We want our own standard-size metal gear servo, for people who build RC cars, small robot arms and walkers. They strip the gears of cheap servos and won't pay for the fancy ones, so this sits at the low to middle end and cost matters a lot. Plan on 100,000 a year. It has to give 15.5 kg cm at 6 V before it stalls, swing at 375 degrees a second unloaded, cover 180 degrees, and hold 4 kg cm for long stretches. No more than a degree of slop at the horn, please.

It must drop into existing brackets: a 41.3 x 20.6 mm opening, screws up to M4 on a 49.5 x 10 mm pattern, and the shaft on the centreline, 10.2 mm from the middle of that pattern. Keep it within 30 mm below the mounting face, with the horn's face within 22 mm above it, and under 70 g. People swap horns, so the shaft needs the usual 25-tooth spline, 5.9 mm across, with an M3 screw. Put a horn in with it that takes links at several radii, out to at least 12 mm.

It runs from the receiver on 4.8 to 6 V with ordinary pulses, 500 to 2500 microseconds, centre at 1500. The lead should be at least 25 cm long and end in the usual three-way socket, 2.54 mm pitch for 0.64 mm square pins. Those contacts are good for 3 A, so stay below that even when stalled. It'll see dust but not water. If the signal goes mad it mustn't wind itself round past the end of its travel and wreck its own insides. And owners should be able to open it with a screwdriver and change gears on the kitchen table.

## Design

**What the bracket and the torque leave me**

The opening fixes the body: 40.8 x 20.1 mm leaves 0.25 mm a side. The motor, gears and board have to fit inside that width.

15.5 kg cm is 1.52 N m. That is the load case for every tooth, pin and seat. A link in a horn hole at 13.5 mm then pulls with 1.52 / 0.0135 = 113 N, well above the upper bearing. The third case is a runaway signal that drives the output into its stop at full stall.

**Getting 300:1 into a 20 mm wide box**

A brushed motor 17 mm across and 18 long fits upright at the far end. It gives 6.8 mN m at stall and 20,000 rpm at 6 V. The speed target is 62.5 rpm at the horn. Through 300:1 a motor of 18,800 rpm would only just reach that, with nothing left for gear drag, so this one is wound 6 % faster.

Three stages would need 6.7:1 each. A ten-tooth last pinion then drives a 67-tooth wheel, 33.5 mm across at module 0.5 and still 20 mm at module 0.3, so three stages don't fit. Four stages do: 9:54, 12:49, 10:36 and 10:34, together 300:1.

Four stages in a straight row lose too. The centres add up to 38.9 mm, and with 10.2 mm to the near end and the motor's radius the case would be about 58 mm long. So the train folds back. Gears 1 and 3 turn separately on one centre pin, 11 mm from the output. Gear 2 turns on a second pin at 20.2 mm, almost above the motor at 20.45 mm.

The fold puts gear 2 right over the motor pinion. A moulded hood covers that pinion and carries the second pin, and gear 2's wheel is a top hat that fits over the hood.

**Torque through the train**

- Motor and gears: 6.8 mN m x 300 x 0.76 = 1.55 N m, against 1.52 needed, before the lead's loss. That rests on about 93 % efficiency a mesh.
- Last mesh: 1.52 / 0.0085 = 179 N on teeth 4.3 mm wide. 179 / (4.3 x 0.5) is 83 MPa; tooth form and notch roughly triple that, to about 260 MPa. The brass yields at 310.
- Third mesh: about 67 N on a wheel 2 mm wide at module 0.4 comes to nearly the same stress.

The wheels, the first pinion and the motor pinion are free-cutting brass C360. Pinions 2 and 3 carry the high loads and are case-hardened 16MnCr5. The last two stages have 25 degree teeth. Pinions 1, 2 and 3 have their teeth topped at one end, and this stub is pressed into a toothed hole in the wheel, so the teeth carry the torque and the press only holds the two together.

Gears whose faces pass over each other stand 0.5 mm apart, which leaves 0.25 mm when the end play is used up.

**Bearings and pins**

The output runs in two open, greased ball bearings, 6 x 10 x 2.5. The upper one sits in the top cover. The lower one sits inside a skirt under the output gear, round a fixed spigot, so the feedback shaft can come up through its middle.

The mesh pushes with 179 / cos 25 = 197 N. Over a bearing span of 8.9 mm that puts a little over 140 N on the lower bearing and 55 N on the upper, against a static rating of 218 N. A stall against a link in the outermost hole is worse: 113 x 16.95 / 8.9 = 215 N on the upper bearing, about 270 N with the mesh. In the innermost hole, at 7.5 mm, it comes to about 440 N, twice the rating, which may dent the races. With the pull reversed, the lower one sees 325 N. Both need a higher rating, which stays open.

The centre pin sits in two brass bushes, 4 mm across. At stall the upper one carries about 145 N, some 20 MPa on the nylon. The bare 2 mm pin would double that.

**Knowing and limiting the angle**

A 220 degree potentiometer hangs under the gear deck, in line with the output. Its slit tongue is 1.85 mm thick and springs into a 1.8 mm slot in the output gear, so the feedback has no play.

A 2 mm hardened pin in the output gear meets solid shoulders in the top cover 10 degrees beyond each end of travel, before the potentiometer runs out of track. At stall the pin pushes with 1.52 / 0.0063 = 241 N. A hollow 0.5 mm deep spreads this over about 1.7 x 1.8 mm, or 77 MPa on average and more at the edge. That is close to what moist glass-filled nylon stands.

**Case and horn**

At this volume moulds pay, so the three case parts and the horn are moulded in PA6-GF30. That asks for drafted walls near 1 mm thick. The middle case holds the deck, hood, motor pocket and potentiometer seat, so most of the gear centres come from one mould. Its seats must lie within a 0.12 mm zone, measured from the centre pin's bush, or a mesh binds or loses its overlap.

The tabs are 54.4 mm over their ends. A closed 4.5 mm hole would leave a 0.2 mm web there, so each hole opens to the end through a slot.

**Gears, bought parts and wiring**

The gears are turned and hobbed. The label and the motor's insulating disc are die-cut PET, and the grommet is moulded TPE. Motor, potentiometer, bearings, hardened pins, screws and socket are bought.

The board lies under the motor and is soldered to its tabs. It is to carry an analog servo chip, a MOSFET bridge and a small microcontroller that ends long stalls; the model has only the bare board so far. If the motor is driven more than a third of the time for a second while the potentiometer stands still, the microcontroller chops the drive at 20 kHz to a quarter, until the drive stops or reverses. A full stall puts 6 V x 2.8 A = 17 W into the motor. A quarter of the current leaves a sixteenth of that, about 1 W. Three folded wires run to the potentiometer, with enough slack to solder the board outside the case. The three-core lead leaves through the grommet, which the case pinches by 0.4 mm.

**Putting it together and opening it again**

1. A bush and the potentiometer go into the middle case.
2. Gear 1 slides in from the side under the hood, and both pins follow.
3. The motor is glued in from below, then come the insulator and the board.
4. Gear 2, the output gear and gear 3 drop in from above.
5. The top cover goes on with its bush and bearing, then the grommet and the bottom cover.
6. Four 2 x 30 screws from below clamp all three case parts.

Each bearing's outer ring is pressed in and its inner ring slides on, so once the horn and the four screws are out, the top cover lifts off by hand. Gears 3 and 2 and the output gear then lift out. Gear 1 needs the centre pin drawn first. The glued motor is replaced together with the middle case.

**Check against the brief**

- Stall torque 15.5 kg cm: missed by calculation. The lead's 0.6 m of 26 AWG drops 0.22 V at 2.8 A, which cuts 1.55 N m to 1.49 against 1.52. The motor needs a stronger winding, still below 3 A, to be tested. The upper bearing then sees about 270 N with a link in the outermost hole and 440 N in the innermost, above its 218 N rating, and the lower one up to 325 N, so both must change.
- Speed: 20,000 / 300 = 66.7 rpm, 400 degrees a second against 375. That leaves 6 % for gear drag, or 0.4 mN m at the motor. The teeth lose 24 % of what they carry, which is little without a load, so most of this is there for the grease and the potentiometer. To be tested.
- Travel 180 degrees: met, with stops at 100 degrees either side.
- Holding 4 kg cm (0.39 N m): rated at 0.5 N m, a third of stall. 0.39 N m takes a quarter of the chip's full-current drive, about 4 W of steady heat. Whether the motor stands that has to be worked out and tested.
- Slop under 1 degree: tooth backlash adds up to 0.6 degrees, and pin play brings it to an estimated 0.9. Seats at the edge of their 0.12 mm zone add 0.5, a miss at 1.4, so the teeth must be matched to the moulded centres. To be tested. Repeated stalls bed the brass in and add to it.
- Bracket: met. The servo goes in tilted, lead end first, because the soft grommet stands 5.6 mm out of the case.
- Spline, M3 thread and socket: met. The horn screw itself is packed separately.
- Below the mounting face: 27.2 mm over the screw heads. Met.
- Horn face: 19.6 mm above it. Met.
- Mass under 70 g: specified at 56 g. My sum of the pieces is nearer 60 without the lead, which adds about 3. Met either way.
- Horn: three holes on each arm, out to 13.5 mm. Met.
- Lead: about 300 mm. Met.
- Under 3 A: 6 V at 20,000 rpm means about 2.9 mN m per amp, so at least 2.4 A at stall and about 2.8 with losses. To be tested.
- Supply of 4.8 to 6 V and pulses of 500 to 2500 microseconds: to be tested on the finished board.
- Dust: lips at the seams and the grommet, no gaskets. To be tested.
- Runaway signal: not shown. The nylon shoulders have no sure margin at 77 MPa and need a metal face. At full speed the rotor brings about 0.15 J, which at stall load takes nearly 6 degrees of give that the train lacks, so the board must brake it first. After a second the board cuts the motor's heat from 17 W to about 1 W. In that second 17 J warm the winding, about 1 g of copper, by some 45 degrees. The blow at speed and the heating are to be tested. The same limit means that an overloaded arm will sink.
- Opening with a screwdriver: met, with gear 1 the awkward one. The output gear's slot also fits the potentiometer half a turn out, so the owner has to note where the stop pin stood.
- Cost: not costed, which must be done before release.

The main weak spot is a long stall. With no limit the motor would overheat, and an overheated motor can burn its owner or start a fire, so the board's stall limit is worth its price. Stalls that follow one another still get a second of full current each, and the heating test has to cover them. I left out a clutch to keep the price down, so stripped gears stay an open risk: a knock a fifth above stall makes the brass yield, and fatigue isn't worked out. The last two wheels need a stronger metal.

design.py (build123d, millimetres) builds the pieces and their assembly, and ends with product, the parts list, where each made piece names the folder of its shop programs. Its other words: bodies: what moves as one, the first standing still; joins: how the copies of a body hold; joints: a tree, each at 0 in the pose drawn; flexible: thin and springy; couples: gears, screws, belts and cables; cables: drawn only; order: each copy with the way it comes from, and how far; show: about six seconds of the product at work; stands: false if it is held, hung or bolted down; mounted: what a wall, door or bench holds; part_of: the larger machine; in_place: wound, tied or threaded where it sits; yearly: how many are made in a year; spec: the ratings, loads, sizes and flows of such a product; drives: what moves each axis; tools: tool points with their payload; tolerances: datums, sizes and fits that matter, by piece. Part 1 of 2:

FILE: design.py
"""Standard-size analog servo with metal gears: 15.5 kg cm at 6 V, 180 degrees, 25-tooth spline.

The pieces are laid out in the servo's own frame: Z up the output shaft from the base, X along the case
from the shaft to the label end."""
from math import acos, cos, degrees, pi, radians, sin, tan

from build123d import *


# Case
CASE_L, CASE_W, CASE_H, CASE_R = 40.8, 20.1, 38, 1.2
CASE_X = 10.2  # middle of the case, from the output shaft
LOW_SEAM, TOP_SEAM = 6.4, 26.6
DECK = 25.2  # the gear deck is sunk below the upper seam
DRAFT, SKIN_DRAFT, SHUT_DRAFT = 0.6, 1, 4  # deep walls, covers, steel that shuts on steel
SCREW_PITCH = (36, 15.4)
SCREW_D, SCREW_L, SCREW_SEAT = 2, 30, 1
SCREW_CLEAR, SCREW_PILOT = 2.2, 1.65
POST_R, TOP_POST_R = 2, 1.9  # corner posts round the screws
LIP_T, LIP_H, LIP_PLAY, LUG_PLAY = 0.9, 1, 0.02, 0.05  # lips and lugs that set the covers on the middle case
END_LIP_L, SIDE_LIP_L, SIDE_LIP_PITCH = 10, 5, 25.4
ROOM_R, FLOOR_R, SEAT_LEAD = 0.55, 0.3, 0.15  # inside corners, and the lead-in of the seats

# Top cover
SHOULDER, STEP_H, STEP_INSET = 35.4, 0.4, 0.7
HOUSING_END, HOUSING_W, DRUM_R, DRUM_BLEND, HOUSING_EDGE = 24.2, 17.7, 9.85, 4, 0.15
PAD_L, PAD_H = 12.4, 0.5
LABEL_L, LABEL_W, LABEL_R, LABEL_T, LABEL_RECESS = 10.6, 15.7, 0.6, 0.15, 0.2
BULGE_X, BULGE_R, BULGE_TOP = 20.7, 5.8, 37.5
BUMP_R, BUMP_H = 2.7, 0.45
BOSS_STEPS = [(6.4, 39.1), (5.3, 39.6)]  # radius, top
SHAFT_HOLE = 6.2
TAB_SPAN, TAB_W, TAB_T, TAB_R = 54.4, 19.6, 2.6, 1
MOUNT_PITCH, MOUNT_D, MOUNT_SLOT = (49.5, 10), 4.5, 2.8  # standard servo bracket pattern
RIB_W, RIB_ROOT, RIB_TIP = 1.6, 2.3, 1.4
TOP_WALL, ROOF_T = 1, 1.1
SOCKET_R, BUSH_BOSS_R = 2.1, 3.2  # bosses of the second pin and of the centre pin's bushes
STOP_BACK, STOP_SIDE, CRADLE_DEPTH = 7, 4.3, 0.5  # stop shoulders: X of the back, Y of the inner side, hollow for the pin

# Middle case and bottom cover, inside
MID_RIM, DECK_T, FLOOR_T, BOTTOM_WALL = 0.95, 1.3, 1.2, 1.15  # the middle case's wall thickens from its rim by the draft
BOTTOM_EDGE, HEAD_ROOM = 0.9, 2.15
HOOD_R, HOOD_CEILING, HOOD_PAD_R, PAD_RISE = 3.5, 27.7, 1.7, 0.25
POCKET_DEPTH, POCKET_WALL, POCKET_RIB_X, GLUE_GAP = 9, 1.2, -7.3, 0.1
SEAT_RING_R, PEG_D, PEG_L, PEG_RIB_W = 3.6, 1.5, 0.8, 1.8
FENCE_H, FENCE_T, FENCE_GAP, CLAMP_GAP, POT_FRAME = 3.7, 1, 0.1, 0.15, (11.8, 9.4)
SPIGOT_FLAT, BRACE_T, BRACE_R = 2.5, 1.5, 8.6
LUG_L, LEDGE_X, LEDGE_GAP = 1.8, 2, 0.1

# Gear train, 300 : 1: module, pinion teeth, wheel teeth
STAGES = [(0.3, 9, 54), (0.3, 12, 49), (0.4, 10, 36), (0.5, 10, 34)]
# Pressure angle and the shifts of pinion and wheel. At stall the roots of the last two brass wheels see 260 MPa, and the brass yields at 310
FORMS = [(20, 0.45, -0.45), (20, 0.35, -0.18), (25, 0.15, -0.15), (25, 0.25, -0.25)]
BACKLASH = [(0, 0.09), (0.04, 0.04), (0.03, 0.05), (0.02, 0.03)]  # off pinion and wheel: 0.6 degrees at the horn, 0.9 with the play of the pins
CENTRES = [9.45, 9.2, 9.2, 11]
LARGEST_TIP = 17.6  # the output gear is topped to clear the case
CENTRE_X = CENTRES[3]
SECOND_X, MOTOR_X = CENTRE_X + CENTRES[2], CENTRE_X + CENTRES[0]
PIN_D, PIN_BORE = 2, (2.03, 2.03, 2.02)
PIN_PRESS, PIN_SLIP = 1.98, 2.02  # the second pin's holes in the hood and in the top cover
BUSH_D, BUSH_BORE, BUSH_L, BUSH_PRESS = 4, 2.01, 2, 0.04  # brass bushes spread the centre pin's load in deck and top cover
CENTRE_PIN_Z, CENTRE_PIN_L, SECOND_PIN_Z, SECOND_PIN_L = 23.3, 13.8, 29.2, 8  # the centre pin is a DIN 5402 needle roller, which stays short of the top cover
END_PLAY, FACE_GAP, TIP_GAP, BORE_CHAMFER = 0.25, 0.5, 0.3, 0.1  # faces that pass each other keep half their gap when the end play is taken up
# Compound gears: thickness of the wheel's seat, free length of the pinion, diameter of its topped stub
SEAT_T, PINION_L, STUB_D = (0.8, 1.5, 2), (1.9, 2.75, 4.8), (3.9, 4.3, 5.5)
STUB_PRESS, STUB_PILOT = 0.02, (3.3, 3.4, 4.3)  # a light press, as the teeth carry the torque, and the hole that guides the broach
STUB_RELIEF_D = 2.1  # brass pinion 1 runs clear of its pin where the wheel squeezes it
COLLAR_D, COLLAR_H = 2.9, 0.2  # thrust collar under pinion 3
HAT_D, HAT_BORE, BRIM_T = 10.4, 8.6, 1.1  # wheel 2
GEAR_1_Z = 25.5
BRIM_Z = GEAR_1_Z + SEAT_T[0] + FACE_GAP
GEAR_3_Z = GEAR_1_Z + SEAT_T[0] + PINION_L[0]
WHEEL_3_Z = GEAR_3_Z + COLLAR_H + PINION_L[2]
GEAR_2_Z = WHEEL_3_Z - FACE_GAP - SEAT_T[1]
HAT_DEPTH, HOOD_TOP = GEAR_2_Z - BRIM_Z, GEAR_2_Z - PAD_RISE
LOWER_BUSH_Z, UPPER_BUSH_Z = GEAR_1_Z - BUSH_L, WHEEL_3_Z + SEAT_T[2] + END_PLAY
MOTOR_PINION_Z, MOTOR_PINION_L, MOTOR_PINION_BORE = 25, 2, 1.45

# Output gear, measured up from its underside
OUTPUT_Z, OUTPUT_L = BRIM_Z, 17
SKIRT_D, SKIRT_H, OUTPUT_T, TOOTH_CHAMFER = 15, 1.6, 4.3, 0.4  # the skirt holds the lower bearing below the mesh
OUTPUT_FACE = SKIRT_H + OUTPUT_T
BEARING_BORE, BEARING_D, BEARING_W, RING_T, RELIEF_D, RELIEF_H = 6, 10, 2.5, 0.4, 9, 0.2
# Each outer ring is pressed in by itself and each inner ring slides on, so that no press goes through the balls
SEAT_D, COVER_SEAT_D = BEARING_D - 0.005, BEARING_D - 0.02
JOURNAL_D, SPIGOT_D, JOURNAL_LEAD = BEARING_BORE - 0.008, BEARING_BORE - 0.01, 0.2
UPPER_BEARING_Z, SPIGOT_TOP = WHEEL_3_Z + SEAT_T[2] + FACE_GAP, OUTPUT_Z + BEARING_W - 0.1
SHAFT_COLLAR_D, SHAFT_COLLAR_TOP = 6.5, UPPER_BEARING_Z - END_PLAY - OUTPUT_Z
SPLINE_TEETH, SPLINE_D, SPLINE_ROOT, SPLINE_LAND, SPLINE_L, SPLINE_LEAD = 25, 5.9, 5.4, 0.1, 3.6, 0.35  # 25T servo horn spline
SPLINE_NECK_D, SPLINE_NECK_L = 5.2, 0.7  # groove in which the broach runs out
HORN_THREAD, HORN_TAP_DRILL, HORN_THREAD_L, HORN_DRILL_L, HORN_SINK_D = 3, 2.5, 6, 7.5, 3.4
SLOT_L, SLOT_W, SLOT_DEPTH, SLOT_LEAD = 4.4, 1.8, 1.8, 0.2
STOP_R, STOP_PIN_D, STOP_PIN_L, STOP_PIN_OUT = 6.3, 2, 6, 2.5
STOP_HOLE, STOP_DRILL, STOP_DRILL_L = 1.98, 1.9, 4  # reamed for the dowel
TRAVEL, OVERTRAVEL = 90, 10

# Horn, measured up from the underside of its arms
HORN_ARMS, HORN_ANGLE = 6, 6
HORN_R, HORN_T, HORN_TIP_R, HORN_NOTCH_R = 15.8, 2.4, 2.5, 7.4
HORN_HOLE_D, HORN_HOLE_RADII = 1.5, (7.5, 10.5, 13.5)
HUB_D, HUB_L = 8.8, 3.6
GROOVE_D, RING_D, RECESS_D, RECESS_DEPTH, HORN_BORE = 9, 7, 5.8, 1.2, 3.2
SPLINE_PRESS = 0.02  # the horn goes on and comes off by hand

# Motor and potentiometer
MOTOR_D, MOTOR_L, MOTOR_FACE, MOTOR_SHAFT_D = 17, 18, 22.7, 1.5
MOTOR_BOSS_D, MOTOR_BOSS_H, MOTOR_TAIL_D, MOTOR_TAIL_H = 4.6, 1.5, 4.6, 1.6
MOTOR_HOLE_D, MOTOR_HOLE_PITCH, PILOT_PLAY = 1.6, 11, 0.02
MOTOR_TAB_Y, MOTOR_TAG_X, MOTOR_TAB_W, MOTOR_TAB_T, MOTOR_TAB_L = 5.8, 3.9, 1.4, 0.3, 2.3
INSULATOR_T, INSULATOR_HOLE_D, INSULATOR_TAB_D = 0.35, MOTOR_TAIL_D + 0.2, 1.6
ARMATURE_D, ARMATURE_L = 11.6, 11
POT_W, POT_H, POT_BUSH_D, POT_BUSH_H, POT_SHAFT_D = 11, 4.6, 5, 1.3, 3
POT_TONGUE_T, POT_TONGUE_L, POT_SLIT_W = SLOT_W + 0.05, 4.5, 0.6  # the slit tongue springs into the slot, so the feedback has no play
POT_TAG_X, POT_TAG_PITCH, POT_TAG_L = -4, 2.5, 2
POT_SCREW_AT, POT_SCREW_L, POT_WASHER_D = (7.6, -3.8), 4.5, 6  # on the side away from the board's bulk capacitor
POT_Z = MOTOR_FACE - POT_H

# Control board
BOARD_X0, BOARD_L, BOARD_W, BOARD_T = -5.5, 31.5, 16.8, 1
BOARD_NECK_W, BOARD_NECK_L = 14.6, 2.8  # both ends are narrowed for the bottom cover's lugs
BOARD_NOTCH_W, BOARD_NOTCH_L = 5.6, 1.5
BOARD_Z = MOTOR_FACE - MOTOR_L - INSULATOR_T
BOARD_HOLE_D, TAB_SLOT, LEAD_HOLE_D, POT_HOLE_D = MOTOR_TAIL_D + 0.3, (MOTOR_TAB_W + 0.5, MOTOR_TAB_T + 0.4), 0.9, 0.7
LEAD_PADS = [(-1.9, -2.1), (-1.9, 0), (-1.9, 2.1)]  # signal, supply, ground
POT_PADS = [(-3.9, -5.9), (-1.9, -5.9), (0.1, -5.9)]  # low end, wiper, high end

# Lead
CORE_D, POT_WIRE_D, POT_WIRE_BEND, POT_WIRE_LOOP_X = 1.4, 0.9, 3.1, 6
GROMMET_Z, GROMMET_L = 4.9, 5.6
FLANGE_W, FLANGE_H, FLANGE_T, NECK_W, NECK_H = 7, 3.8, 1.6, 5.6, 3
NECK_SQUEEZE = 0.4  # the case pinches the grommet onto the lead
SLEEVE_ROOT, SLEEVE_TIP = (6.2, 3.1), (5.5, 2.7)
PLUG_L, PLUG_W, PLUG_T, PLUG_REAR_L, PLUG_PITCH = 14.5, 7.9, 2.7, 4.6, 2.54  # JR servo socket for 0.64 square pins
TIE_SPAN, TIE_W, TIE_T, TIE_TURNS, TIE_SKEW, TIE_END_L = (11.2, 6.6), 1.9, 0.6, 2, 17, 4.5

BOTTOM_SHRINK = 2 * (TOP_SEAM - LOW_SEAM) * tan(radians(DRAFT))  # what the middle case loses in size down to the lower seam
END_WALL_X = CASE_X - (CASE_L - BOTTOM_SHRINK) / 2
SHAFT_HEIGHT = CASE_X + TAB_SPAN / 2
STAND = Location(Plane(origin=(0, 0, SHAFT_HEIGHT), x_dir=(0, 0, -1), z_dir=(0, -1, 0)))
HANK = Location(Plane(origin=(-30, -13, 24.5), x_dir=(-0.5, -0.6, 0.65), z_dir=(-0.1, 0.75, 0.6)))  # x along the folded lead, from its tie
PLUG = HANK * Pos(6, 3.8, 3.2) * Rot(0, -25, 0) * Rot(0, 0, 5) * Rot(-90, 0, 0)
ON_FLOOR = (Align.CENTER, Align.CENTER, Align.MIN)
HANGING = (Align.CENTER, Align.CENTER, Align.MAX)


def up(z, x=0, y=0):
    """Sketch plane for a feature that grows upward."""
    return Plane(origin=(x, y, z), x_dir=(1, 0, 0), z_dir=(0, 0, 1))


def down(z, x=0, y=0):
    """Sketch plane for a feature that grows downward."""
    return Plane(origin=(x, y, z), x_dir=(1, 0, 0), z_dir=(0, 0, -1))


def screw_places():
    return [(CASE_X + i * SCREW_PITCH[0] / 2, j * SCREW_PITCH[1] / 2) for i in (-1, 1) for j in (-1, 1)]


def edges_at(part, z):
    return [e for e in part.edges() if abs(e.bounding_box().min.Z - z) < 1e-3 and abs(e.bounding_box().max.Z - z) < 1e-3]


def drafted(plan, plane, height, angle, end_radius=0):
    """The plan raised from the plane, with all its sides leaning in by the angle."""
    with BuildPart() as block:
        with BuildSketch(plane):
            add(plan)
        extrude(amount=height)
        draft([f for f in block.faces() if abs(f.normal_at().Z) < 0.5], plane, angle)
        if end_radius:
            fillet(block.faces().sort_by(Axis(plane.origin, plane.z_dir))[-1].edges(), end_radius)
    return block.part


def corner_squares(radius):
    """Four squares that run from the case's corners to `radius` past each screw, round about the screw."""
    side = 8
    with BuildSketch() as squares:
        with GridLocations(SCREW_PITCH[0] + side - 2 * radius, SCREW_PITCH[1] + side - 2 * radius, 2, 2):
            RectangleRounded(side, side, radius)
    return squares.sketch


def room(length, width, post_r=POST_R, corner_r=ROOM_R):
    """Plan of the inside of a case part: a rectangle less the four corner posts."""
    posts = corner_squares(post_r)
    with BuildSketch() as plan:
        Rectangle(length, width)
        add(posts, mode=Mode.SUBTRACT)
        fillet([v for v in plan.vertices() if abs(v.X) > length / 2 - 1e-3 or abs(v.Y) > width / 2 - 1e-3], corner_r)
    return plan.sketch


def tip_diameter(form):
    module, teeth, shift, *_ = form
    return min(module * (teeth + 2 + 2 * shift), LARGEST_TIP)


def pinion_form(stage):
    """Module, teeth, shift, pressure angle and backlash."""
    return STAGES[stage][0], STAGES[stage][1], FORMS[stage][1], FORMS[stage][0], BACKLASH[stage][0]


def wheel_form(stage):
    return STAGES[stage][0], STAGES[stage][2], FORMS[stage][2], FORMS[stage][0], BACKLASH[stage][1]


def gear_outline(form, thinner=0, tip_d=None, root_d=None):
    """Involute spur gear with a tooth on +X. The root fillets that the hob leaves aren't drawn"""
    module, teeth, shift, pressure_angle, backlash = form
    pitch_r, alpha = module * teeth / 2, radians(pressure_angle)
    base_r = pitch_r * cos(alpha)
    tip_r = (tip_d or tip_diameter(form)) / 2
    root_r = root_d / 2 if root_d else pitch_r + module * (shift - 1.25)
    foot_r = max(base_r, root_r)
    thickness = module * (pi / 2 + 2 * shift * tan(alpha)) - backlash - thinner

    def flank(r, centre, side):
        roll = acos(min(base_r / r, 1))
        turn = centre + side * (thickness / (2 * pitch_r) + tan(alpha) - alpha - tan(roll) + roll)
        return Vector(r * cos(turn), r * sin(turn))

    radii = [foot_r + (tip_r - foot_r) * (k / 4) ** 1.5 for k in range(5)]
    edges, step = [], 2 * pi / teeth
    for centre in (k * step for k in range(teeth)):
        for side in (-1, 1):
            edges.append(Edge.make_spline([flank(r, centre, side) for r in radii]))
            if root_r < foot_r:
                edges.append(Edge.make_line(flank(root_r, centre, side), flank(foot_r, centre, side)))
        edges.append(Edge.make_three_point_arc(flank(tip_r, centre, -1), flank(tip_r, centre, 0), flank(tip_r, centre, 1)))
        edges.append(Edge.make_three_point_arc(flank(root_r, centre, 1), flank(root_r, centre + step / 2, 0), flank(root_r, centre + step, -1)))
    return Face(Wire(edges))


def pinion_outline(stage, **sizes):
    return gear_outline(pinion_form(stage), **sizes)


def wheel_outline(stage):
    return gear_outline(wheel_form(stage))


def stub_hole(gear):
    """The toothed hole in a wheel that grips the topped teeth of its pinion."""
    return pinion_outline(gear + 1, thinner=STUB_PRESS / 2, tip_d=STUB_D[gear] - STUB_PRESS, root_d=STUB_PILOT[gear])


def spline_corners(press=0):
    """The serration, anticlockwise from the groove on +X: straight flanks, with a land at each root and crest."""
    tip_r, root_r, step = (SPLINE_D - press) / 2, (SPLINE_ROOT - press) / 2, 360 / SPLINE_TEETH
    land = degrees(SPLINE_LAND / SPLINE_D)
    tooth = [(root_r, land), (tip_r, step / 2 - land), (tip_r, step / 2 + land), (root_r, step - land)]
    return [Vector(r, 0).rotate(Axis.Z, k * step + angle) for k in range(SPLINE_TEETH) for r, angle in tooth]


def spline_outline(press=0):
    corners = spline_corners(press)
    with BuildSketch() as outline:
        with BuildLine():
            for k, (start, end) in enumerate(zip(corners, corners[1:] + corners[:1])):
                if k % 2:
                    RadiusArc(start, end, -start.length)
                else:
                    Line(start, end)
        make_face()
    return outline.sketch


def stop_shoulders():
    """Two solid blocks between bearing, side wall and wheel 3, each hollowed to take the stop pin on its whole width"""
    pin, roof = Vector(STOP_R, 0).rotate(Axis.Z, 180 - TRAVEL - OVERTRAVEL), CASE_H - ROOF_T
    face_x = pin.X + STOP_PIN_D / 2 - CRADLE_DEPTH
    with BuildSketch() as plan:
        with Locations((face_x, STOP_SIDE)):
            Rectangle(STOP_BACK - face_x, CASE_W / 2 - STOP_SIDE, align=Align.MIN)
        Circle(BEARING_D / 2 + SEAT_LEAD, mode=Mode.SUBTRACT)
        with Locations((CENTRE_X, 0)):
            Circle(tip_diameter(wheel_form(2)) / 2 + TIP_GAP, mode=Mode.SUBTRACT)
        with Locations(pin):
            Circle(STOP_PIN_D / 2, mode=Mode.SUBTRACT)
    block = drafted(plan.sketch, down(roof), roof - OUTPUT_Z - OUTPUT_FACE - FACE_GAP, DRAFT)
    return [block, block.mirror(Plane.XZ)]


def make_top_cover():
    pad_x, pad_top, roof = HOUSING_END - PAD_L / 2, CASE_H + PAD_H, CASE_H - ROOF_T
    step_top, low_roof = SHOULDER + STEP_H, SHOULDER + STEP_H - ROOF_T
    seat_top, shoulders = UPPER_BEARING_Z + BEARING_W, stop_shoulders()
    inside = room(CASE_L - 2 * TOP_WALL, CASE_W - 2 * TOP_WALL, TOP_POST_R)
    with BuildPart() as cover:
        # Skirt, with a small step round its shoulder
        with BuildSketch(up(TOP_SEAM, CASE_X)):
            RectangleRounded(CASE_L, CASE_W, CASE_R)
        extrude(amount=SHOULDER - TOP_SEAM, taper=SKIN_DRAFT)
        fillet(edges_at(cover, SHOULDER), 0.3)
        with BuildSketch(up(SHOULDER, CASE_X)):
            RectangleRounded(CASE_L - 2 * STEP_INSET, CASE_W - 2 * STEP_INSET, 0.5)
        extrude(amount=STEP_H, taper=SHUT_DRAFT)
        # Gear housing: a drum that blends into the flat, label pad and bulge
        with BuildSketch(mode=Mode.PRIVATE) as housing:
            Circle(DRUM_R)
            Rectangle(pad_x, HOUSING_W, align=(Align.MIN, Align.CENTER))
            fillet([v for v in housing.vertices() if 0 < v.X < DRUM_R], DRUM_BLEND)
        add(drafted(housing.sketch, up(low_roof), CASE_H - low_roof, SKIN_DRAFT, HOUSING_EDGE))
        with BuildSketch(up(low_roof, pad_x)):
            Rectangle(PAD_L, HOUSING_W)
        extrude(amount=pad_top - low_roof, taper=SKIN_DRAFT)
        fillet(edges_at(cover, pad_top), HOUSING_EDGE)
        with BuildSketch(up(SHOULDER, BULGE_X)):
            Circle(BULGE_R)
        extrude(amount=BULGE_TOP - SHOULDER, taper=2 * SKIN_DRAFT)
        with BuildSketch(up(CASE_H, CENTRE_X)):
            Circle(BUMP_R)
        extrude(amount=BUMP_H, taper=20)
        with BuildSketch(down(pad_top, pad_x)):
            RectangleRounded(LABEL_L + 0.3, LABEL_W + 0.3, LABEL_R + 0.15)
        extrude(amount=LABEL_RECESS, taper=SHUT_DRAFT, mode=Mode.SUBTRACT)
        # Stepped boss round the shaft
        for radius, top in BOSS_STEPS:
            with BuildSketch(up(CASE_H)):
                Circle(radius)
            extrude(amount=top - CASE_H, taper=2 * SKIN_DRAFT)
            fillet(edges_at(cover, top), 0.2)
        # Mounting tabs, with open holes and a rib between each pair
        with BuildSketch(up(TOP_SEAM, CASE_X)):
            RectangleRounded(TAB_SPAN, TAB_W, TAB_R)
        extrude(amount=TAB_T, taper=SKIN_DRAFT)
        with BuildSketch(down(TOP_SEAM + TAB_T, CASE_X)):
            with GridLocations(*MOUNT_PITCH, 2, 2):
                Circle(MOUNT_D / 2)
            with GridLocations(TAB_SPAN, MOUNT_PITCH[1], 2, 2):
                Rectangle(MOUNT_D, MOUNT_SLOT)
        extrude(amount=TAB_T, taper=SKIN_DRAFT, mode=Mode.SUBTRACT)
        for end in (-1, 1):
            for reach, height in ((CASE_L / 2 - 0.5, RIB_ROOT), (TAB_SPAN / 2 - 0.15, RIB_TIP)):
                with BuildSketch(Plane.YZ.offset(CASE_X + end * reach)):
                    with Locations((0, TOP_SEAM + TAB_T)):
                        Trapezoid(RIB_W, height, 90 - SHUT_DRAFT, align=(Align.CENTER, Align.MIN))
            loft(ruled=True)
        fillet([e for e in edges_at(cover, TOP_SEAM + TAB_T + RIB_TIP)], 0.7)
        # Gear room, in which the stop shoulders are left standing
        with BuildSketch(mode=Mode.PRIVATE) as loft_room:
            Circle(DRUM_R - 1.2)
            Rectangle(HOUSING_END - ROOF_T, HOUSING_W - 2 * TOP_WALL, align=(Align.MIN, Align.CENTER))
        add(drafted(inside, up(TOP_SEAM, CASE_X), low_roof - TOP_SEAM, DRAFT, FLOOR_R) - shoulders, mode=Mode.SUBTRACT)
        add(drafted(loft_room.sketch, up(low_roof), roof - low_roof, SKIN_DRAFT, FLOOR_R) - shoulders, mode=Mode.SUBTRACT)
        with BuildSketch(up(low_roof, BULGE_X)):
            Circle(BULGE_R - ROOF_T)
        extrude(amount=BULGE_TOP - ROOF_T - low_roof, taper=SKIN_DRAFT, mode=Mode.SUBTRACT)
        # Seat of the upper bearing
        with BuildSketch(down(roof)):
            Circle(BEARING_D / 2 + 1.2)
        extrude(amount=roof - UPPER_BEARING_Z, taper=SKIN_DRAFT)
        with BuildSketch(Plane.XZ):
            seat_r, relief_r, boss_top = COVER_SEAT_D / 2, BEARING_D / 2 - 0.8, BOSS_STEPS[-1][1]
            Polygon((0, UPPER_BEARING_Z), (seat_r + SEAT_LEAD, UPPER_BEARING_Z), (seat_r, UPPER_BEARING_Z + SEAT_LEAD), (seat_r, seat_top), (relief_r, seat_top),
                    (relief_r - 0.1, seat_top + RELIEF_H), (SHAFT_HOLE / 2 + 0.05, seat_top + RELIEF_H), (SHAFT_HOLE / 2, boss_top), (0, boss_top), align=None)
        revolve(axis=Axis.Z, mode=Mode.SUBTRACT)
        # Sockets of the centre pin's bush and of the second pin
        mouth = GEAR_2_Z + SEAT_T[1] + PINION_L[1] + END_PLAY
        for x, boss_r, hole_d, hole_top in ((CENTRE_X, BUSH_BOSS_R, BUSH_D - BUSH_PRESS, UPPER_BUSH_Z + BUSH_L), (SECOND_X, SOCKET_R, PIN_SLIP, SECOND_PIN_Z + SECOND_PIN_L + END_PLAY)):
            with BuildSketch(down(roof, x)):
                Circle(boss_r)
            extrude(amount=roof - mouth, taper=SKIN_DRAFT)
            with Locations(down(mouth, x)):
                Hole(hole_d / 2, hole_top - mouth)
                Cone(hole_d / 2, hole_d / 2 + SEAT_LEAD, SEAT_LEAD, align=HANGING, mode=Mode.SUBTRACT)
        # Pilot holes of the case screws
        with BuildSketch(*[up(TOP_SEAM, x, y) for x, y in screw_places()]):
            Circle(SCREW_PILOT / 2 + 0.03)
        extrude(amount=6.5, taper=DRAFT, mode=Mode.SUBTRACT)
    return cover.part


def motor_core():
    """The seat of the motor's boss and the room of its pinion. The mould shuts on the cone, where the hood is open to gear 1."""
    seat_r = (MOTOR_BOSS_D + PILOT_PLAY) / 2
    with BuildPart() as core:
        with Locations(up(MOTOR_FACE, MOTOR_X)):
            Cylinder(seat_r, DECK - MOTOR_FACE, align=ON_FLOOR)
        with BuildSketch(up(DECK, MOTOR_X)):
            Circle(seat_r)
        extrude(amount=HOOD_CEILING - DECK, taper=SHUT_DRAFT)
    return core.part


def make_middle_case():
    ceiling, pocket_r, bush_seat_r = DECK - DECK_T, MOTOR_D / 2 + GLUE_GAP, (BUSH_D - BUSH_PRESS) / 2
    inside = room(CASE_L - BOTTOM_SHRINK - 2 * MID_RIM, CASE_W - BOTTOM_SHRINK - 2 * MID_RIM)
    lip_x, lip_y = (size / 2 - TOP_WALL - LIP_PLAY - LIP_T / 2 for size in (CASE_L, CASE_W))
    within_lips = room(2 * lip_x - LIP_T - 0.2, 2 * lip_y - LIP_T - 0.2, corner_r=FLOOR_R)
    core, wheel_room_r = motor_core(), tip_diameter(wheel_form(0)) / 2 + TIP_GAP
    with BuildPart() as case:
        # Tube, closed above by the sunken gear deck
        with BuildSketch(down(TOP_SEAM, CASE_X)):
            RectangleRounded(CASE_L, CASE_W, CASE_R)
        extrude(amount=TOP_SEAM - LOW_SEAM, taper=DRAFT)
        add(drafted(inside, up(LOW_SEAM, CASE_X), ceiling - LOW_SEAM, DRAFT, FLOOR_R), mode=Mode.SUBTRACT)
        with BuildSketch(mode=Mode.PRIVATE) as well:
            add(within_lips)
            with Locations((CENTRE_X - CASE_X, 0)):
                Circle(wheel_room_r)
        add(drafted(well.sketch, down(TOP_SEAM, CASE_X), TOP_SEAM - DECK, SKIN_DRAFT), mode=Mode.SUBTRACT)
        # Motor pocket: a curved wall tied to both sides, the motor's seat, and two pegs that clock it and take its torque
        with BuildSketch(mode=Mode.PRIVATE) as pocket:
            Circle(pocket_r + POCKET_WALL)
            Rectangle(20, 10, align=(Align.MAX, Align.CENTER), mode=Mode.INTERSECT)
            with Locations((POCKET_RIB_X, 0)):
                Rectangle(POCKET_WALL, CASE_W - BOTTOM_SHRINK - MID_RIM)
            Circle(pocket_r, mode=Mode.SUBTRACT)
        add(drafted(pocket.sketch, down(ceiling, MOTOR_X), POCKET_DEPTH, DRAFT))
        with BuildSketch(mode=Mode.PRIVATE) as motor_seat:
            Circle(SEAT_RING_R)
            SlotCenterToCenter(MOTOR_HOLE_PITCH, PEG_RIB_W, rotation=90)
        add(drafted(motor_seat.sketch, down(ceiling, MOTOR_X), ceiling - MOTOR_FACE, SKIN_DRAFT))
        with BuildSketch(down(MOTOR_FACE, MOTOR_X)):
            with GridLocations(0, MOTOR_HOLE_PITCH, 1, 2):
                Circle(PEG_D / 2)
        extrude(amount=PEG_L, taper=SHUT_DRAFT)
        # Hood over the motor pinion: open to gear 1, with a nose that carries the second pin
        with BuildSketch(mode=Mode.PRIVATE) as hood:
            Circle(HOOD_R)
            with Locations((CENTRE_X + wheel_room_r - MOTOR_X, 0)):
                Rectangle(10, 10, align=(Align.MIN, Align.CENTER), mode=Mode.INTERSECT)
        add(drafted(hood.sketch, up(DECK, MOTOR_X), HOOD_TOP - DECK, SKIN_DRAFT))
        with BuildSketch(up(HOOD_CEILING, MOTOR_X)):
            Circle(MOTOR_BOSS_D / 2 - (HOOD_CEILING - DECK) * tan(radians(SHUT_DRAFT)))
        extrude(amount=HOOD_TOP - HOOD_CEILING, taper=DRAFT)
        add(core, mode=Mode.SUBTRACT)
        with BuildSketch(up(HOOD_TOP, SECOND_X)):
            Circle(HOOD_PAD_R)
        extrude(amount=PAD_RISE, taper=30)
        with Locations(up(GEAR_2_Z, SECOND_X)):
            CounterSinkHole(PIN_PRESS / 2, PIN_PRESS / 2 + SEAT_LEAD, depth=GEAR_2_Z - SECOND_PIN_Z, counter_sink_angle=90)
        # Seat of the centre pin's bush, and the floor on which the pin stands
        with BuildSketch(down(ceiling, CENTRE_X)):
            Circle(BUSH_BOSS_R)
        extrude(amount=ceiling - MOTOR_FACE, taper=SHUT_DRAFT)
        with Locations(up(DECK, CENTRE_X)):
            Hole(bush_seat_r, DECK - LOWER_BUSH_Z)
            Cone(bush_seat_r, bush_seat_r + SEAT_LEAD, SEAT_LEAD, align=HANGING, mode=Mode.SUBTRACT)
            Hole(PIN_D / 2 + 0.1, DECK - CENTRE_PIN_Z)
        # Spigot of the lower bearing: braced to three walls, flattened to clear gear 1, bored for the potentiometer's shaft
        spigot_r = SPIGOT_D / 2
        with BuildSketch(up(DECK)):
            Circle(spigot_r + RING_T)
            with Locations((SPIGOT_FLAT, 0)):
                Rectangle(10, 10, align=(Align.MAX, Align.CENTER), mode=Mode.INTERSECT)
        extrude(amount=OUTPUT_Z - DECK, taper=DRAFT)
        with Locations(up(OUTPUT_Z)):
            Cylinder(spigot_r, SPIGOT_TOP - OUTPUT_Z, align=ON_FLOOR)
        chamfer(edges_at(case, SPIGOT_TOP), 0.3)
        with Locations(up(OUTPUT_Z, SPIGOT_FLAT - (OUTPUT_Z - DECK) * tan(radians(DRAFT)))):
            Box(1, 2 * spigot_r, SPIGOT_TOP - OUTPUT_Z, align=(Align.MIN, Align.CENTER, Align.MIN), mode=Mode.SUBTRACT)
        with BuildSketch(up(DECK)):
            with PolarLocations((BRACE_R + spigot_r) / 2, 3, 90, 270):
                Rectangle(BRACE_R - spigot_r, BRACE_T)
        extrude(amount=OUTPUT_Z - FACE_GAP - DECK, taper=SKIN_DRAFT)
        with BuildSketch(up(ceiling)):
            Circle(POT_SHAFT_D / 2 + 0.17)
        extrude(amount=SPIGOT_TOP - ceiling, taper=DRAFT, mode=Mode.SUBTRACT)
        # Potentiometer: a frame to lie on, a pilot for its bush in line with the spigot, fences and screw boss
        with BuildSketch(down(ceiling)):
            RectangleRounded(POT_FRAME[0], POT_FRAME[0], 1.7)
            RectangleRounded(POT_FRAME[1], POT_FRAME[1], 0.5, mode=Mode.SUBTRACT)
            Circle(SEAT_RING_R)
        extrude(amount=ceiling - MOTOR_FACE, taper=SKIN_DRAFT)
        with Locations(down(MOTOR_FACE)):
            CounterSinkHole((POT_BUSH_D + PILOT_PLAY) / 2, (POT_BUSH_D + PILOT_PLAY) / 2 + SEAT_LEAD, depth=POT_BUSH_H + 0.2, counter_sink_angle=90)
        with BuildSketch(down(ceiling)):
            with PolarLocations(POT_W / 2 + FENCE_GAP + FENCE_T / 2, 3, 90, 270):
                Rectangle(FENCE_T, 6)
        extrude(amount=FENCE_H, taper=SKIN_DRAFT)
        boss_end = POT_Z + CLAMP_GAP
        with BuildSketch(down(ceiling, *POT_SCREW_AT)):
            Circle(POT_SCREW_AT[0] - POT_W / 2 - FENCE_GAP)
        extrude(amount=ceiling - boss_end, taper=DRAFT)
        with BuildSketch(up(boss_end, *POT_SCREW_AT)):
            Circle(SCREW_PILOT / 2 + 0.03)
        extrude(amount=ceiling - boss_end, taper=DRAFT, mode=Mode.SUBTRACT)
        # Lips inside the top cover; the sides stay open where gear 1 slides in
        with BuildSketch(up(TOP_SEAM, CASE_X)):
            with GridLocations(2 * lip_x, 0, 2, 1):
                Rectangle(LIP_T, END_LIP_L)
            with GridLocations(SIDE_LIP_PITCH, 2 * lip_y, 2, 2):
                Rectangle(SIDE_LIP_L, LIP_T)
        extrude(amount=LIP_H, taper=SHUT_DRAFT)
        # Screw passages, cored from both ends
        for plane, z in ((up, LOW_SEAM), (down, TOP_SEAM)):
            with BuildSketch(*[plane(z, x, y) for x, y in screw_places()]):
                Circle(SCREW_CLEAR / 2 + 0.08)
            extrude(amount=(TOP_SEAM - LOW_SEAM) / 2, taper=DRAFT, mode=Mode.SUBTRACT)
    return case.part


def make_bottom_cover():
    length, width = CASE_L - BOTTOM_SHRINK, CASE_W - BOTTOM_SHRINK
    terrace = SCREW_SEAT + FLOOR_T
    floor_inset = BOTTOM_WALL + (LOW_SEAM - terrace) * tan(radians(SKIN_DRAFT))
    inside = room(length - 2 * BOTTOM_WALL, width - 2 * BOTTOM_WALL)
    floor = room(length - 2 * floor_inset, width - 2 * floor_inset, HEAD_ROOM + 1)
    head_rooms = corner_squares(HEAD_ROOM)
    with BuildPart() as cover:
        # Tray, with its corners cut back for the screw heads
        with BuildSketch(down(LOW_SEAM, CASE_X)):
            RectangleRounded(length, width, CASE_R)
        extrude(amount=LOW_SEAM, taper=SKIN_DRAFT)
        fillet(edges_at(cover, 0), BOTTOM_EDGE)
        add([drafted(square, up(0, CASE_X), SCREW_SEAT, SHUT_DRAFT) for square in head_rooms.faces()], mode=Mode.SUBTRACT)
        add(drafted(inside, down(LOW_SEAM, CASE_X), LOW_SEAM - terrace, SKIN_DRAFT), mode=Mode.SUBTRACT)
        add(drafted(floor, down(terrace, CASE_X), terrace - FLOOR_T, SKIN_DRAFT, FLOOR_R), mode=Mode.SUBTRACT)
        # Lugs that enter the middle case beside its posts, and ledges that back the board and the motor against a knock
        lug_x = SCREW_PITCH[0] / 2 - POST_R - LUG_PLAY - LUG_L / 2
        lug_y = width / 2 - MID_RIM - LUG_PLAY - LIP_T / 2
        with BuildSketch(up(LOW_SEAM, CASE_X)):
            with GridLocations(2 * lug_x, 2 * lug_y, 2, 2):
                SlotOverall(LUG_L, LIP_T)
        extrude(amount=LIP_H, taper=SHUT_DRAFT)
        with BuildSketch(up(FLOOR_T, CASE_X)):
            with GridLocations(2 * lug_x + 0.3, 2 * lug_y + 0.1, 2, 2):
                Rectangle(LUG_L + 0.5, LIP_T + 0.3)
        extrude(amount=LOW_SEAM - FLOOR_T, taper=DRAFT)
        with BuildSketch(up(FLOOR_T, LEDGE_X), up(FLOOR_T, MOTOR_X)):
            with GridLocations(0, BOARD_W, 1, 2):
                Rectangle(FENCE_T, 1.4)
        extrude(amount=BOARD_Z - BOARD_T - LEDGE_GAP - FLOOR_T, taper=DRAFT)
        # Notch for the grommet
        with BuildSketch(down(LOW_SEAM, END_WALL_X)):
            Rectangle(4, NECK_W + 0.1)
        extrude(amount=NECK_H - NECK_SQUEEZE, taper=SKIN_DRAFT, mode=Mode.SUBTRACT)
        with BuildSketch(*[down(LOW_SEAM, x, y) for x, y in screw_places()]):
            Circle(SCREW_CLEAR / 2 + 0.06)
        extrude(amount=LOW_SEAM - SCREW_SEAT, taper=DRAFT, mode=Mode.SUBTRACT)
    return cover.part


def make_horn():
    notch, socket = radians(180 / HORN_ARMS), spline_outline(SPLINE_PRESS)
    with BuildPart() as horn:
        with BuildSketch():
            with BuildLine():
                for k in range(HORN_ARMS):
                    arm = Rot(0, 0, k * 360 / HORN_ARMS)
                    root, centre = Vector(HORN_NOTCH_R * cos(notch), HORN_NOTCH_R * sin(notch)), Vector(HORN_R - HORN_TIP_R, 0)
                    touch = centre + (root - centre).normalized().rotate(Axis.Z, -degrees(acos(HORN_TIP_R / (root - centre).length))) * HORN_TIP_R
                    a, b, tip, c, d = ((arm * Pos(x, y)).position for x, y in ((root.X, -root.Y), (touch.X, -touch.Y), (HORN_R, 0), (touch.X, touch.Y), (root.X, root.Y)))
                    Line(a, b)
                    ThreePointArc(b, tip, c)
                    Line(c, d)
            make_face()
        extrude(amount=HORN_T, taper=SKIN_DRAFT)
        fillet(edges_at(horn, HORN_T), 0.2)
        with BuildSketch(down(0)):
            Circle(HUB_D / 2)
        extrude(amount=HUB_L, taper=SKIN_DRAFT)
        # Groove, ring and screw recess
        with BuildSketch(Plane.XZ):
            floor = HORN_T - RECESS_DEPTH
            Polygon((RING_D / 2, HORN_T), (RING_D / 2 + 0.05, floor), (GROOVE_D / 2 - 0.05, floor), (GROOVE_D / 2, HORN_T), align=None)
            Polygon((0, 0), (HORN_BORE / 2 - 0.05, 0), (HORN_BORE / 2, floor), (RECESS_D / 2 - 0.05, floor), (RECESS_D / 2, HORN_T), (0, HORN_T), align=None)
        revolve(axis=Axis.Z, mode=Mode.SUBTRACT)
        with BuildSketch(down(HORN_T)):
            for radius in HORN_HOLE_RADII:
                with PolarLocations(radius, HORN_ARMS):
                    Circle(HORN_HOLE_D / 2)
        extrude(amount=HORN_T, taper=DRAFT, mode=Mode.SUBTRACT)
        # 25T spline socket with its lead-in
        with BuildSketch():
            add(socket, rotation=-HORN_ANGLE)
        extrude(amount=-HUB_L, mode=Mode.SUBTRACT)
        with Locations((0, 0, -HUB_L)):
            Cone(SPLINE_D / 2 + 0.15, SPLINE_D / 2 - 0.45, 0.6, align=ON_FLOOR, mode=Mode.SUBTRACT)
    return horn.part


def make_grommet():
    """Along X, with the outer face of the end wall at 0 and the lead leaving toward -X."""
    inner = BOTTOM_WALL + 0.1
    with BuildPart() as grommet:
        with BuildSketch(Plane.YZ.offset(inner)):
            RectangleRounded(FLANGE_W, FLANGE_H, 0.4)
        extrude(amount=0.8)
        with BuildSketch(Plane.YZ):
            Rectangle(NECK_W, NECK_H)
        extrude(amount=inner)
        with BuildSketch(Plane.YZ):
            RectangleRounded(FLANGE_W, FLANGE_H, 0.4)
        extrude(amount=-FLANGE_T)
        fillet(grommet.faces().sort_by(Axis.X)[0].edges(), 0.25)
        for x, size in ((-FLANGE_T, SLEEVE_ROOT), (-GROMMET_L, SLEEVE_TIP)):
            with BuildSketch(Plane.YZ.offset(x)):
                RectangleRounded(*size, 0.4)
        loft(ruled=True)
        with BuildSketch(Plane.YZ.offset(inner + 0.8)):
            SlotOverall(3 * CORE_D, CORE_D)
        extrude(amount=-GROMMET_L - inner - 0.8, taper=DRAFT, mode=Mode.SUBTRACT)
    return grommet.part


def make_label():
    with BuildPart() as label:
        with BuildSketch():
            RectangleRounded(LABEL_L, LABEL_W, LABEL_R)
        extrude(amount=LABEL_T)
    return label.part


def make_insulator():
    """A disc of film between the motor's steel end cap and the board"""
    with BuildPart() as disc:
        with BuildSketch():
            Circle(MOTOR_D / 2)
            Circle(INSULATOR_HOLE_D / 2, mode=Mode.SUBTRACT)
            with Locations(*[(x, y) for x, y, _ in motor_tabs()]):
                Circle(INSULATOR_TAB_D / 2, mode=Mode.SUBTRACT)
        extrude(amount=INSULATOR_T)
    return disc.part


def make_pin_bush():
    with BuildPart() as bush:
        Cylinder(BUSH_D / 2, BUSH_L, align=ON_FLOOR)
        Hole(BUSH_BORE / 2)
        chamfer(bush.edges().filter_by(GeomType.CIRCLE), BORE_CHAMFER)
    return bush.part

def make_output_gear():
    teeth, spline, spline_z = wheel_outline(3), spline_outline(), OUTPUT_L - SPLINE_L
    recess_top, tip_r, point_slope = BEARING_W + RELIEF_H, tip_diameter(wheel_form(3)) / 2, tan(radians(31))
    with BuildPart() as gear:
        Cylinder(SKIRT_D / 2, SKIRT_H, align=ON_FLOOR)
        with BuildSketch(up(SKIRT_H)):
            add(teeth)
        extrude(amount=OUTPUT_T)
        # The lower ends of the teeth are chamfered to clear pinion 1
        with BuildSketch(Plane.XZ):
            Polygon((tip_r - TOOTH_CHAMFER, SKIRT_H), (tip_r + 0.1, SKIRT_H), (tip_r + 0.1, SKIRT_H + TOOTH_CHAMFER + 0.1), align=None)
        revolve(axis=Axis.Z, mode=Mode.SUBTRACT)
        with Locations((0, 0, OUTPUT_FACE)):
            Cylinder(SHAFT_COLLAR_D / 2, SHAFT_COLLAR_TOP - OUTPUT_FACE, align=ON_FLOOR)
            Cylinder(JOURNAL_D / 2, spline_z - SPLINE_NECK_L - OUTPUT_FACE, align=ON_FLOOR)
        chamfer(gear.edges().sort_by(Axis.Z)[-1], JOURNAL_LEAD)
        with Locations((0, 0, spline_z)):
            Cylinder(SPLINE_NECK_D / 2, SPLINE_NECK_L, align=HANGING)
        with BuildSketch(up(spline_z)):
            add(spline)
        extrude(amount=SPLINE_L)
        with BuildSketch(Plane.XZ):
            Polygon((SPLINE_D / 2 - SPLINE_LEAD, OUTPUT_L), (SPLINE_D / 2 + 0.1, OUTPUT_L - SPLINE_LEAD - 0.1), (SPLINE_D / 2 + 0.1, OUTPUT_L), align=None)
        revolve(axis=Axis.Z, mode=Mode.SUBTRACT)
        # Seat of the lower bearing, relieved over its inner ring, and the blind hole that is tapped M3 for the horn screw
        with BuildSketch(Plane.XZ):
            seat_r, relief_r, drill_r, thread_r = SEAT_D / 2, RELIEF_D / 2, HORN_TAP_DRILL / 2, HORN_THREAD / 2
            Polygon((0, 0), (seat_r + SEAT_LEAD, 0), (seat_r, SEAT_LEAD), (seat_r, BEARING_W), (relief_r, BEARING_W), (relief_r, recess_top), (0, recess_top), align=None)
            Polygon((0, OUTPUT_L - HORN_DRILL_L - drill_r * point_slope), (drill_r, OUTPUT_L - HORN_DRILL_L), (drill_r, OUTPUT_L - HORN_THREAD_L), (thread_r, OUTPUT_L - HORN_THREAD_L),
                    (thread_r, OUTPUT_L - HORN_SINK_D / 2 + thread_r), (HORN_SINK_D / 2, OUTPUT_L), (0, OUTPUT_L), align=None)
        revolve(axis=Axis.Z, mode=Mode.SUBTRACT)
        # Drive slot of the potentiometer, with its lead-in
        with BuildSketch(up(recess_top)):
            SlotOverall(SLOT_L, SLOT_W)
        extrude(amount=SLOT_DEPTH, mode=Mode.SUBTRACT)
        with BuildSketch(up(recess_top)):
            SlotOverall(SLOT_L + 2 * SLOT_LEAD, SLOT_W + 2 * SLOT_LEAD)
        extrude(amount=SLOT_LEAD, taper=45, mode=Mode.SUBTRACT)
        # Blind hole of the stop pin, under a tooth
        with Locations((-STOP_R, 0, OUTPUT_FACE)):
            CounterSinkHole(STOP_HOLE / 2, STOP_HOLE / 2 + BORE_CHAMFER, depth=STOP_PIN_L - STOP_PIN_OUT, counter_sink_angle=90)
            Hole(STOP_DRILL / 2, STOP_DRILL_L)
        with Locations(down(OUTPUT_FACE - STOP_DRILL_L, -STOP_R)):
            Cone(STOP_DRILL / 2, 0, STOP_DRILL / 2 * point_slope, align=ON_FLOOR, mode=Mode.SUBTRACT)
    return gear.part


def flat_wheel(gear):
    teeth, hole = wheel_outline(gear), stub_hole(gear)
    with BuildPart() as wheel:
        with BuildSketch():
            add(teeth)
            add(hole, mode=Mode.SUBTRACT)
        extrude(amount=SEAT_T[gear])
    return wheel.part


def make_wheel_1():
    return flat_wheel(0)


def make_wheel_2():
    """A top hat that covers the hood; z = 0 is the underside of its brim."""
    teeth, hole = wheel_outline(1), stub_hole(1)
    with BuildPart() as wheel:
        with BuildSketch():
            add(teeth)
        extrude(amount=BRIM_T)
        Cylinder(HAT_D / 2, HAT_DEPTH + SEAT_T[1], align=ON_FLOOR)
        chamfer(wheel.edges().group_by(Axis.Z)[-1], 0.3)
        Cylinder(HAT_BORE / 2, HAT_DEPTH, align=ON_FLOOR, mode=Mode.SUBTRACT)
        with BuildSketch(up(HAT_DEPTH)):
            add(hole)
        extrude(amount=SEAT_T[1], mode=Mode.SUBTRACT)
    return wheel.part


def make_wheel_3():
    return flat_wheel(2)


def stub_pinion(gear):
    """Pinion of a compound gear. z = 0 is the end of its stub, where the teeth are topped to enter the wheel."""
    teeth, stub_r = pinion_outline(gear + 1), STUB_D[gear] / 2
    with BuildPart() as pinion:
        with BuildSketch():
            add(teeth)
        extrude(amount=SEAT_T[gear] + PINION_L[gear])
        with BuildSketch(Plane.XZ):
            Polygon((stub_r - 0.15, 0), (stub_r + 1, 0), (stub_r + 1, SEAT_T[gear]), (stub_r, SEAT_T[gear]), (stub_r, 0.3), align=None)
        revolve(axis=Axis.Z, mode=Mode.SUBTRACT)
        if gear == 2:
            with Locations((0, 0, SEAT_T[gear] + PINION_L[gear])):
                Cylinder(COLLAR_D / 2, COLLAR_H, align=ON_FLOOR)
        Hole(PIN_BORE[gear] / 2)
        chamfer([e for e in pinion.edges().filter_by(GeomType.CIRCLE) if abs(e.radius - PIN_BORE[gear] / 2) < 1e-3], BORE_CHAMFER)
        if gear == 0:
            Cylinder(STUB_RELIEF_D / 2, SEAT_T[gear], align=ON_FLOOR, mode=Mode.SUBTRACT)
    return pinion.part


def make_pinion_1():
    return stub_pinion(0)


def make_pinion_2():
    return stub_pinion(1)


def make_pinion_3():
    return stub_pinion(2)


def make_motor_pinion():
    teeth = pinion_outline(0)
    with BuildPart() as pinion:
        with BuildSketch():
            add(teeth)
        extrude(amount=MOTOR_PINION_L)
        with Locations(down(0)):
            CounterSinkHole(MOTOR_PINION_BORE / 2, MOTOR_PINION_BORE / 2 + BORE_CHAMFER, counter_sink_angle=90)
    return pinion.part


def board_outline():
    """Corners of the control board, anticlockwise."""
    x0, x1, w, neck, notch = BOARD_X0, BOARD_X0 + BOARD_L, BOARD_W / 2, BOARD_NECK_W / 2, BOARD_NOTCH_W / 2
    half = [(x1, neck - 1), (x1 - 1, neck), (x1 - BOARD_NECK_L, neck), (x1 - BOARD_NECK_L - (w - neck), w), (x0 + BOARD_NECK_L + w - neck, w), (x0 + BOARD_NECK_L, neck),
            (x0, neck), (x0, notch + 0.5), (x0 + BOARD_NOTCH_L, notch - 0.5)]
    return half + [(x, -y) for x, y in reversed(half)]


def motor_tabs():
    """The motor's two terminals and the earth tag of its can: x, y from the motor's axis, and angle."""
    return [(0, -MOTOR_TAB_Y, 0), (0, MOTOR_TAB_Y, 0), (MOTOR_TAG_X, 0, 90)]


def make_control_board():
    """The parts stand on +Z, which faces the bottom cover."""
    with BuildPart() as board:
        with BuildSketch():
            Polygon(*board_outline(), align=None)
            with Locations((MOTOR_X, 0)):
                Circle(BOARD_HOLE_D / 2, mode=Mode.SUBTRACT)
            with Locations(*[Pos(MOTOR_X + x, y) * Rot(0, 0, angle) for x, y, angle in motor_tabs()]):
                SlotOverall(*TAB_SLOT, mode=Mode.SUBTRACT)
            for pads, hole_d in ((LEAD_PADS, LEAD_HOLE_D), (POT_PADS, POT_HOLE_D)):
                with Locations(*[(x, -y) for x, y in pads]):
                    Circle(hole_d / 2, mode=Mode.SUBTRACT)
        extrude(amount=BOARD_T)
    return board.part


def make_motor_can():
    """z = 0 is the front face."""
    with BuildPart() as can:
        Cylinder(MOTOR_D / 2, MOTOR_L, align=HANGING)
        fillet(can.edges().sort_by(Axis.Z)[-1], 0.6)
        Cylinder(MOTOR_BOSS_D / 2, MOTOR_BOSS_H, align=ON_FLOOR)
        chamfer(can.edges().sort_by(Axis.Z)[-1], 0.3)
        with Locations((0, 0, -MOTOR_L)):
            Cylinder(MOTOR_TAIL_D / 2, MOTOR_TAIL_H, align=HANGING)
        fillet(can.edges().sort_by(Axis.Z)[0], 0.6)
        with Locations(*[Pos(x, y, -MOTOR_L) * Rot(0, 0, angle) for x, y, angle in motor_tabs()]):
            Box(MOTOR_TAB_W, MOTOR_TAB_T, MOTOR_TAB_L, align=HANGING)
        with Locations((0, 0, MOTOR_BOSS_H)):
            Hole(MOTOR_SHAFT_D / 2 + 0.02, MOTOR_BOSS_H + MOTOR_L)
        with Locations((0, 0, -1.5)):
            Cylinder(ARMATURE_D / 2 + 0.25, MOTOR_L - 3, align=HANGING, mode=Mode.SUBTRACT)
        with GridLocations(0, MOTOR_HOLE_PITCH, 1, 2):
            Cylinder(MOTOR_HOLE_D / 2, 1, align=HANGING, mode=Mode.SUBTRACT)
    return can.part


def make_motor_rotor():
    """Shaft, three-pole armature and commutator."""
    with BuildPart() as shaft:
        with Locations((0, 0, -MOTOR_L)):
            Cylinder(MOTOR_SHAFT_D / 2, MOTOR_L + MOTOR_PINION_Z + MOTOR_PINION_L - MOTOR_FACE, align=ON_FLOOR)
        chamfer(shaft.edges().sort_by(Axis.Z)[-1], 0.2)
        with Locations((0, 0, -1.6)):
            Cylinder(ARMATURE_D / 2, ARMATURE_L, align=HANGING)
            Cylinder(1.6, MOTOR_L - 3.2, align=HANGING)
            with PolarLocations(ARMATURE_D / 2, 3):
                Box(3, 1.5, ARMATURE_L, align=HANGING, mode=Mode.SUBTRACT)
    return shaft.part


def make_potentiometer_body():
    """z = 0 is its back."""
    with BuildPart() as body:
        with BuildSketch():
            RectangleRounded(POT_W, POT_W, 0.8)
        extrude(amount=POT_H)
        Cylinder(POT_BUSH_D / 2, POT_H + POT_BUSH_H, align=ON_FLOOR)
        chamfer(body.edges().sort_by(Axis.Z)[-1], 0.2)
        with Locations((0, 0, POT_H + POT_BUSH_H)):
            Hole(POT_SHAFT_D / 2 + 0.02, POT_H + POT_BUSH_H - 1)
        with Locations((POT_TAG_X, 0)):
            with GridLocations(0, POT_TAG_PITCH, 1, 3):
                Box(0.3, 1.2, POT_TAG_L, align=HANGING)
    return body.part


def make_potentiometer_shaft():
    """Its slit tongue is drawn free; the slot of the output gear squeezes it with about 10 N."""
    tip = OUTPUT_Z + BEARING_W + SLOT_DEPTH - POT_Z
    with BuildPart() as shaft:
        with Locations((0, 0, 1)):
            Cylinder(POT_SHAFT_D / 2, tip - 1, align=ON_FLOOR)
        with Locations((0, 0, tip)):
            with GridLocations(0, POT_TONGUE_T + POT_SHAFT_D, 1, 2):
                Box(POT_SHAFT_D, POT_SHAFT_D, POT_TONGUE_L, align=HANGING, mode=Mode.SUBTRACT)
        chamfer(shaft.edges().group_by(Axis.Z)[-1].filter_by(GeomType.LINE), 0.25)
        with Locations((0, 0, tip)):
            Box(POT_SHAFT_D + 1, POT_SLIT_W, POT_TONGUE_L, align=HANGING, mode=Mode.SUBTRACT)
    return shaft.part


def make_inner_ring():
    with BuildPart() as ring:
        Cylinder(BEARING_BORE / 2 + RING_T, BEARING_W, align=ON_FLOOR)
        Hole(BEARING_BORE / 2)
    return ring.part


def make_outer_ring():
    """Balls and cage are drawn as part of it"""
    with BuildPart() as ring:
        Cylinder(BEARING_D / 2, BEARING_W, align=ON_FLOOR)
        chamfer(ring.edges().filter_by(GeomType.CIRCLE), 0.1)
        Hole(BEARING_BORE / 2 + RING_T + 0.05)
        with Locations((0, 0, 0), (0, 0, BEARING_W)):
            Cylinder(BEARING_D / 2 - RING_T, 0.3, mode=Mode.SUBTRACT)
    return ring.part


def make_pin(d, length):
    with BuildPart() as pin:
        Cylinder(d / 2, length, align=ON_FLOOR)
        chamfer(pin.edges().filter_by(GeomType.CIRCLE), 0.2)
    return pin.part


def make_tapping_screw(length, washer_d=0):
    """Thread-forming pan head screw with a cross recess; the shank points to -z."""
    head_d, head_h = 1.9 * SCREW_D, 0.8 * SCREW_D
    with BuildPart() as screw:
        Cylinder(head_d / 2, head_h, align=ON_FLOOR)
        fillet(screw.edges().sort_by(Axis.Z)[-1], 0.9)
        if washer_d:
            Cylinder(washer_d / 2, 0.5, align=ON_FLOOR)
        Cylinder(SCREW_D / 2, length, align=HANGING)
        chamfer(screw.edges().sort_by(Axis.Z)[0], 0.4)
        with BuildSketch(down(head_h)):
            Rectangle(2.1, 0.55)
            Rectangle(0.55, 2.1)
        extrude(amount=1, taper=8, mode=Mode.SUBTRACT)
    return screw.part


def make_plug_housing():
    """Along X from its rear face; the latch windows face -Z."""
    with BuildPart() as plug:
        with BuildSketch(Plane.YZ):
            Rectangle(PLUG_W + 0.2, PLUG_T + 0.1)
        extrude(amount=PLUG_REAR_L)
        with BuildSketch(Plane.YZ.offset(PLUG_REAR_L)) as nose:
            Rectangle(PLUG_W, PLUG_T)
            chamfer(nose.vertices().group_by(Axis.Y)[-1], 0.5)
        extrude(amount=PLUG_L - PLUG_REAR_L)
        with GridLocations(0, PLUG_PITCH, 1, 3):
            Box(PLUG_L - 1, 1.8, 1.8, align=(Align.MIN, Align.CENTER, Align.CENTER), mode=Mode.SUBTRACT)
        with Locations((PLUG_L - 4.5, 0, -PLUG_T / 2)):
            with GridLocations(0, PLUG_PITCH, 1, 3):
                Box(2.4, 1.5, 1.2, mode=Mode.SUBTRACT)
        with BuildSketch(Plane(origin=(PLUG_L, 0, 0), x_dir=(0, 1, 0), z_dir=(-1, 0, 0))):
            with GridLocations(PLUG_PITCH, 0, 3, 1):
                Rectangle(1.8, 1.8)
        extrude(amount=1, taper=22, mode=Mode.SUBTRACT)
    return plug.part


def make_plug_contact():
    """A crimp barrel and a square socket, along X from the housing's rear face."""
    with BuildPart() as contact:
        with BuildSketch(Plane.YZ.offset(1)):
            Circle(0.88)
        extrude(amount=5)
        with BuildSketch(Plane.YZ.offset(6)):
            Rectangle(1.78, 1.78)
        extrude(amount=PLUG_L - 7)
        with BuildSketch(Plane.YZ.offset(1)):
            Circle(CORE_D / 2)
        extrude(amount=3, mode=Mode.SUBTRACT)
        with BuildSketch(Plane.YZ.offset(7)):
            Rectangle(1.2, 1.2)
        extrude(amount=PLUG_L - 8, mode=Mode.SUBTRACT)
    return contact.part


def make_twist_tie():
    """Two turns of flat, wire-cored tape round the hank, which runs along X, and its twisted ends. The turns are drawn as closed rings"""
    with BuildPart() as tie:
        for turn in range(TIE_TURNS):
            with BuildSketch(Plane.YZ.offset((turn - TIE_TURNS / 2) * (TIE_W - 0.05))):
                RectangleRounded(TIE_SPAN[0] + 2 * TIE_T - 0.3 * turn, TIE_SPAN[1] + 2 * TIE_T - 0.3 * turn, 3)
                RectangleRounded(TIE_SPAN[0] - 0.3 * turn, TIE_SPAN[1] - 0.3 * turn, 3 - TIE_T, mode=Mode.SUBTRACT)
            extrude(amount=TIE_W)
            with BuildSketch(Plane.YZ.offset((turn - TIE_TURNS / 2 + 0.35) * (TIE_W - 0.05))):
                RectangleRounded(TIE_SPAN[0] + 2 * TIE_T + 0.5 - 0.3 * turn, TIE_SPAN[1] + 2 * TIE_T + 0.5 - 0.3 * turn, 3.25)
                RectangleRounded(TIE_SPAN[0] + 0.2, TIE_SPAN[1] + 0.2, 2.5, mode=Mode.SUBTRACT)
            extrude(amount=0.3 * TIE_W)
        ends = Plane(origin=(-1, -TIE_SPAN[0] / 2 + 0.6, -TIE_SPAN[1] / 2 + 0.1), x_dir=(0, 0, 1), z_dir=(-1, 0.45, 0))
        with BuildSketch(ends, mode=Mode.PRIVATE) as twist:
            Ellipse(TIE_W / 2, TIE_T)
        add(Solid.extrude_linear_with_rotation(twist.sketch.face(), ends.origin, ends.z_dir * TIE_END_L, 360))
    return tie.part


def meshed(angle, teeth, mate_teeth, toward):
    """Angle of a gear that meshes with one standing at `angle`; `toward` points from that one to this one."""
    return (toward + 180 - (180 - (toward - angle) * teeth) / mate_teeth) % (360 / mate_teeth)


GEAR_3_ANGLE = meshed(0, STAGES[3][2], STAGES[3][1], 0)
GEAR_2_ANGLE = meshed(GEAR_3_ANGLE, STAGES[2][2], STAGES[2][1], 0)
GEAR_1_ANGLE = meshed(GEAR_2_ANGLE, STAGES[1][2], STAGES[1][1], 180)
MOTOR_ANGLE = meshed(GEAR_1_ANGLE, STAGES[0][2], STAGES[0][1], 0)


def at(x, y, z, angle=0):
    """A place in the servo's frame."""
    return STAND * Pos(x, y, z) * Rot(0, 0, angle)


def point(x, y, z):
    return [round(v, 3) for v in at(x, y, z).position]


def way(x, y, z):
    return [round(v, 3) for v in at(x, y, z).position - at(0, 0, 0).position]
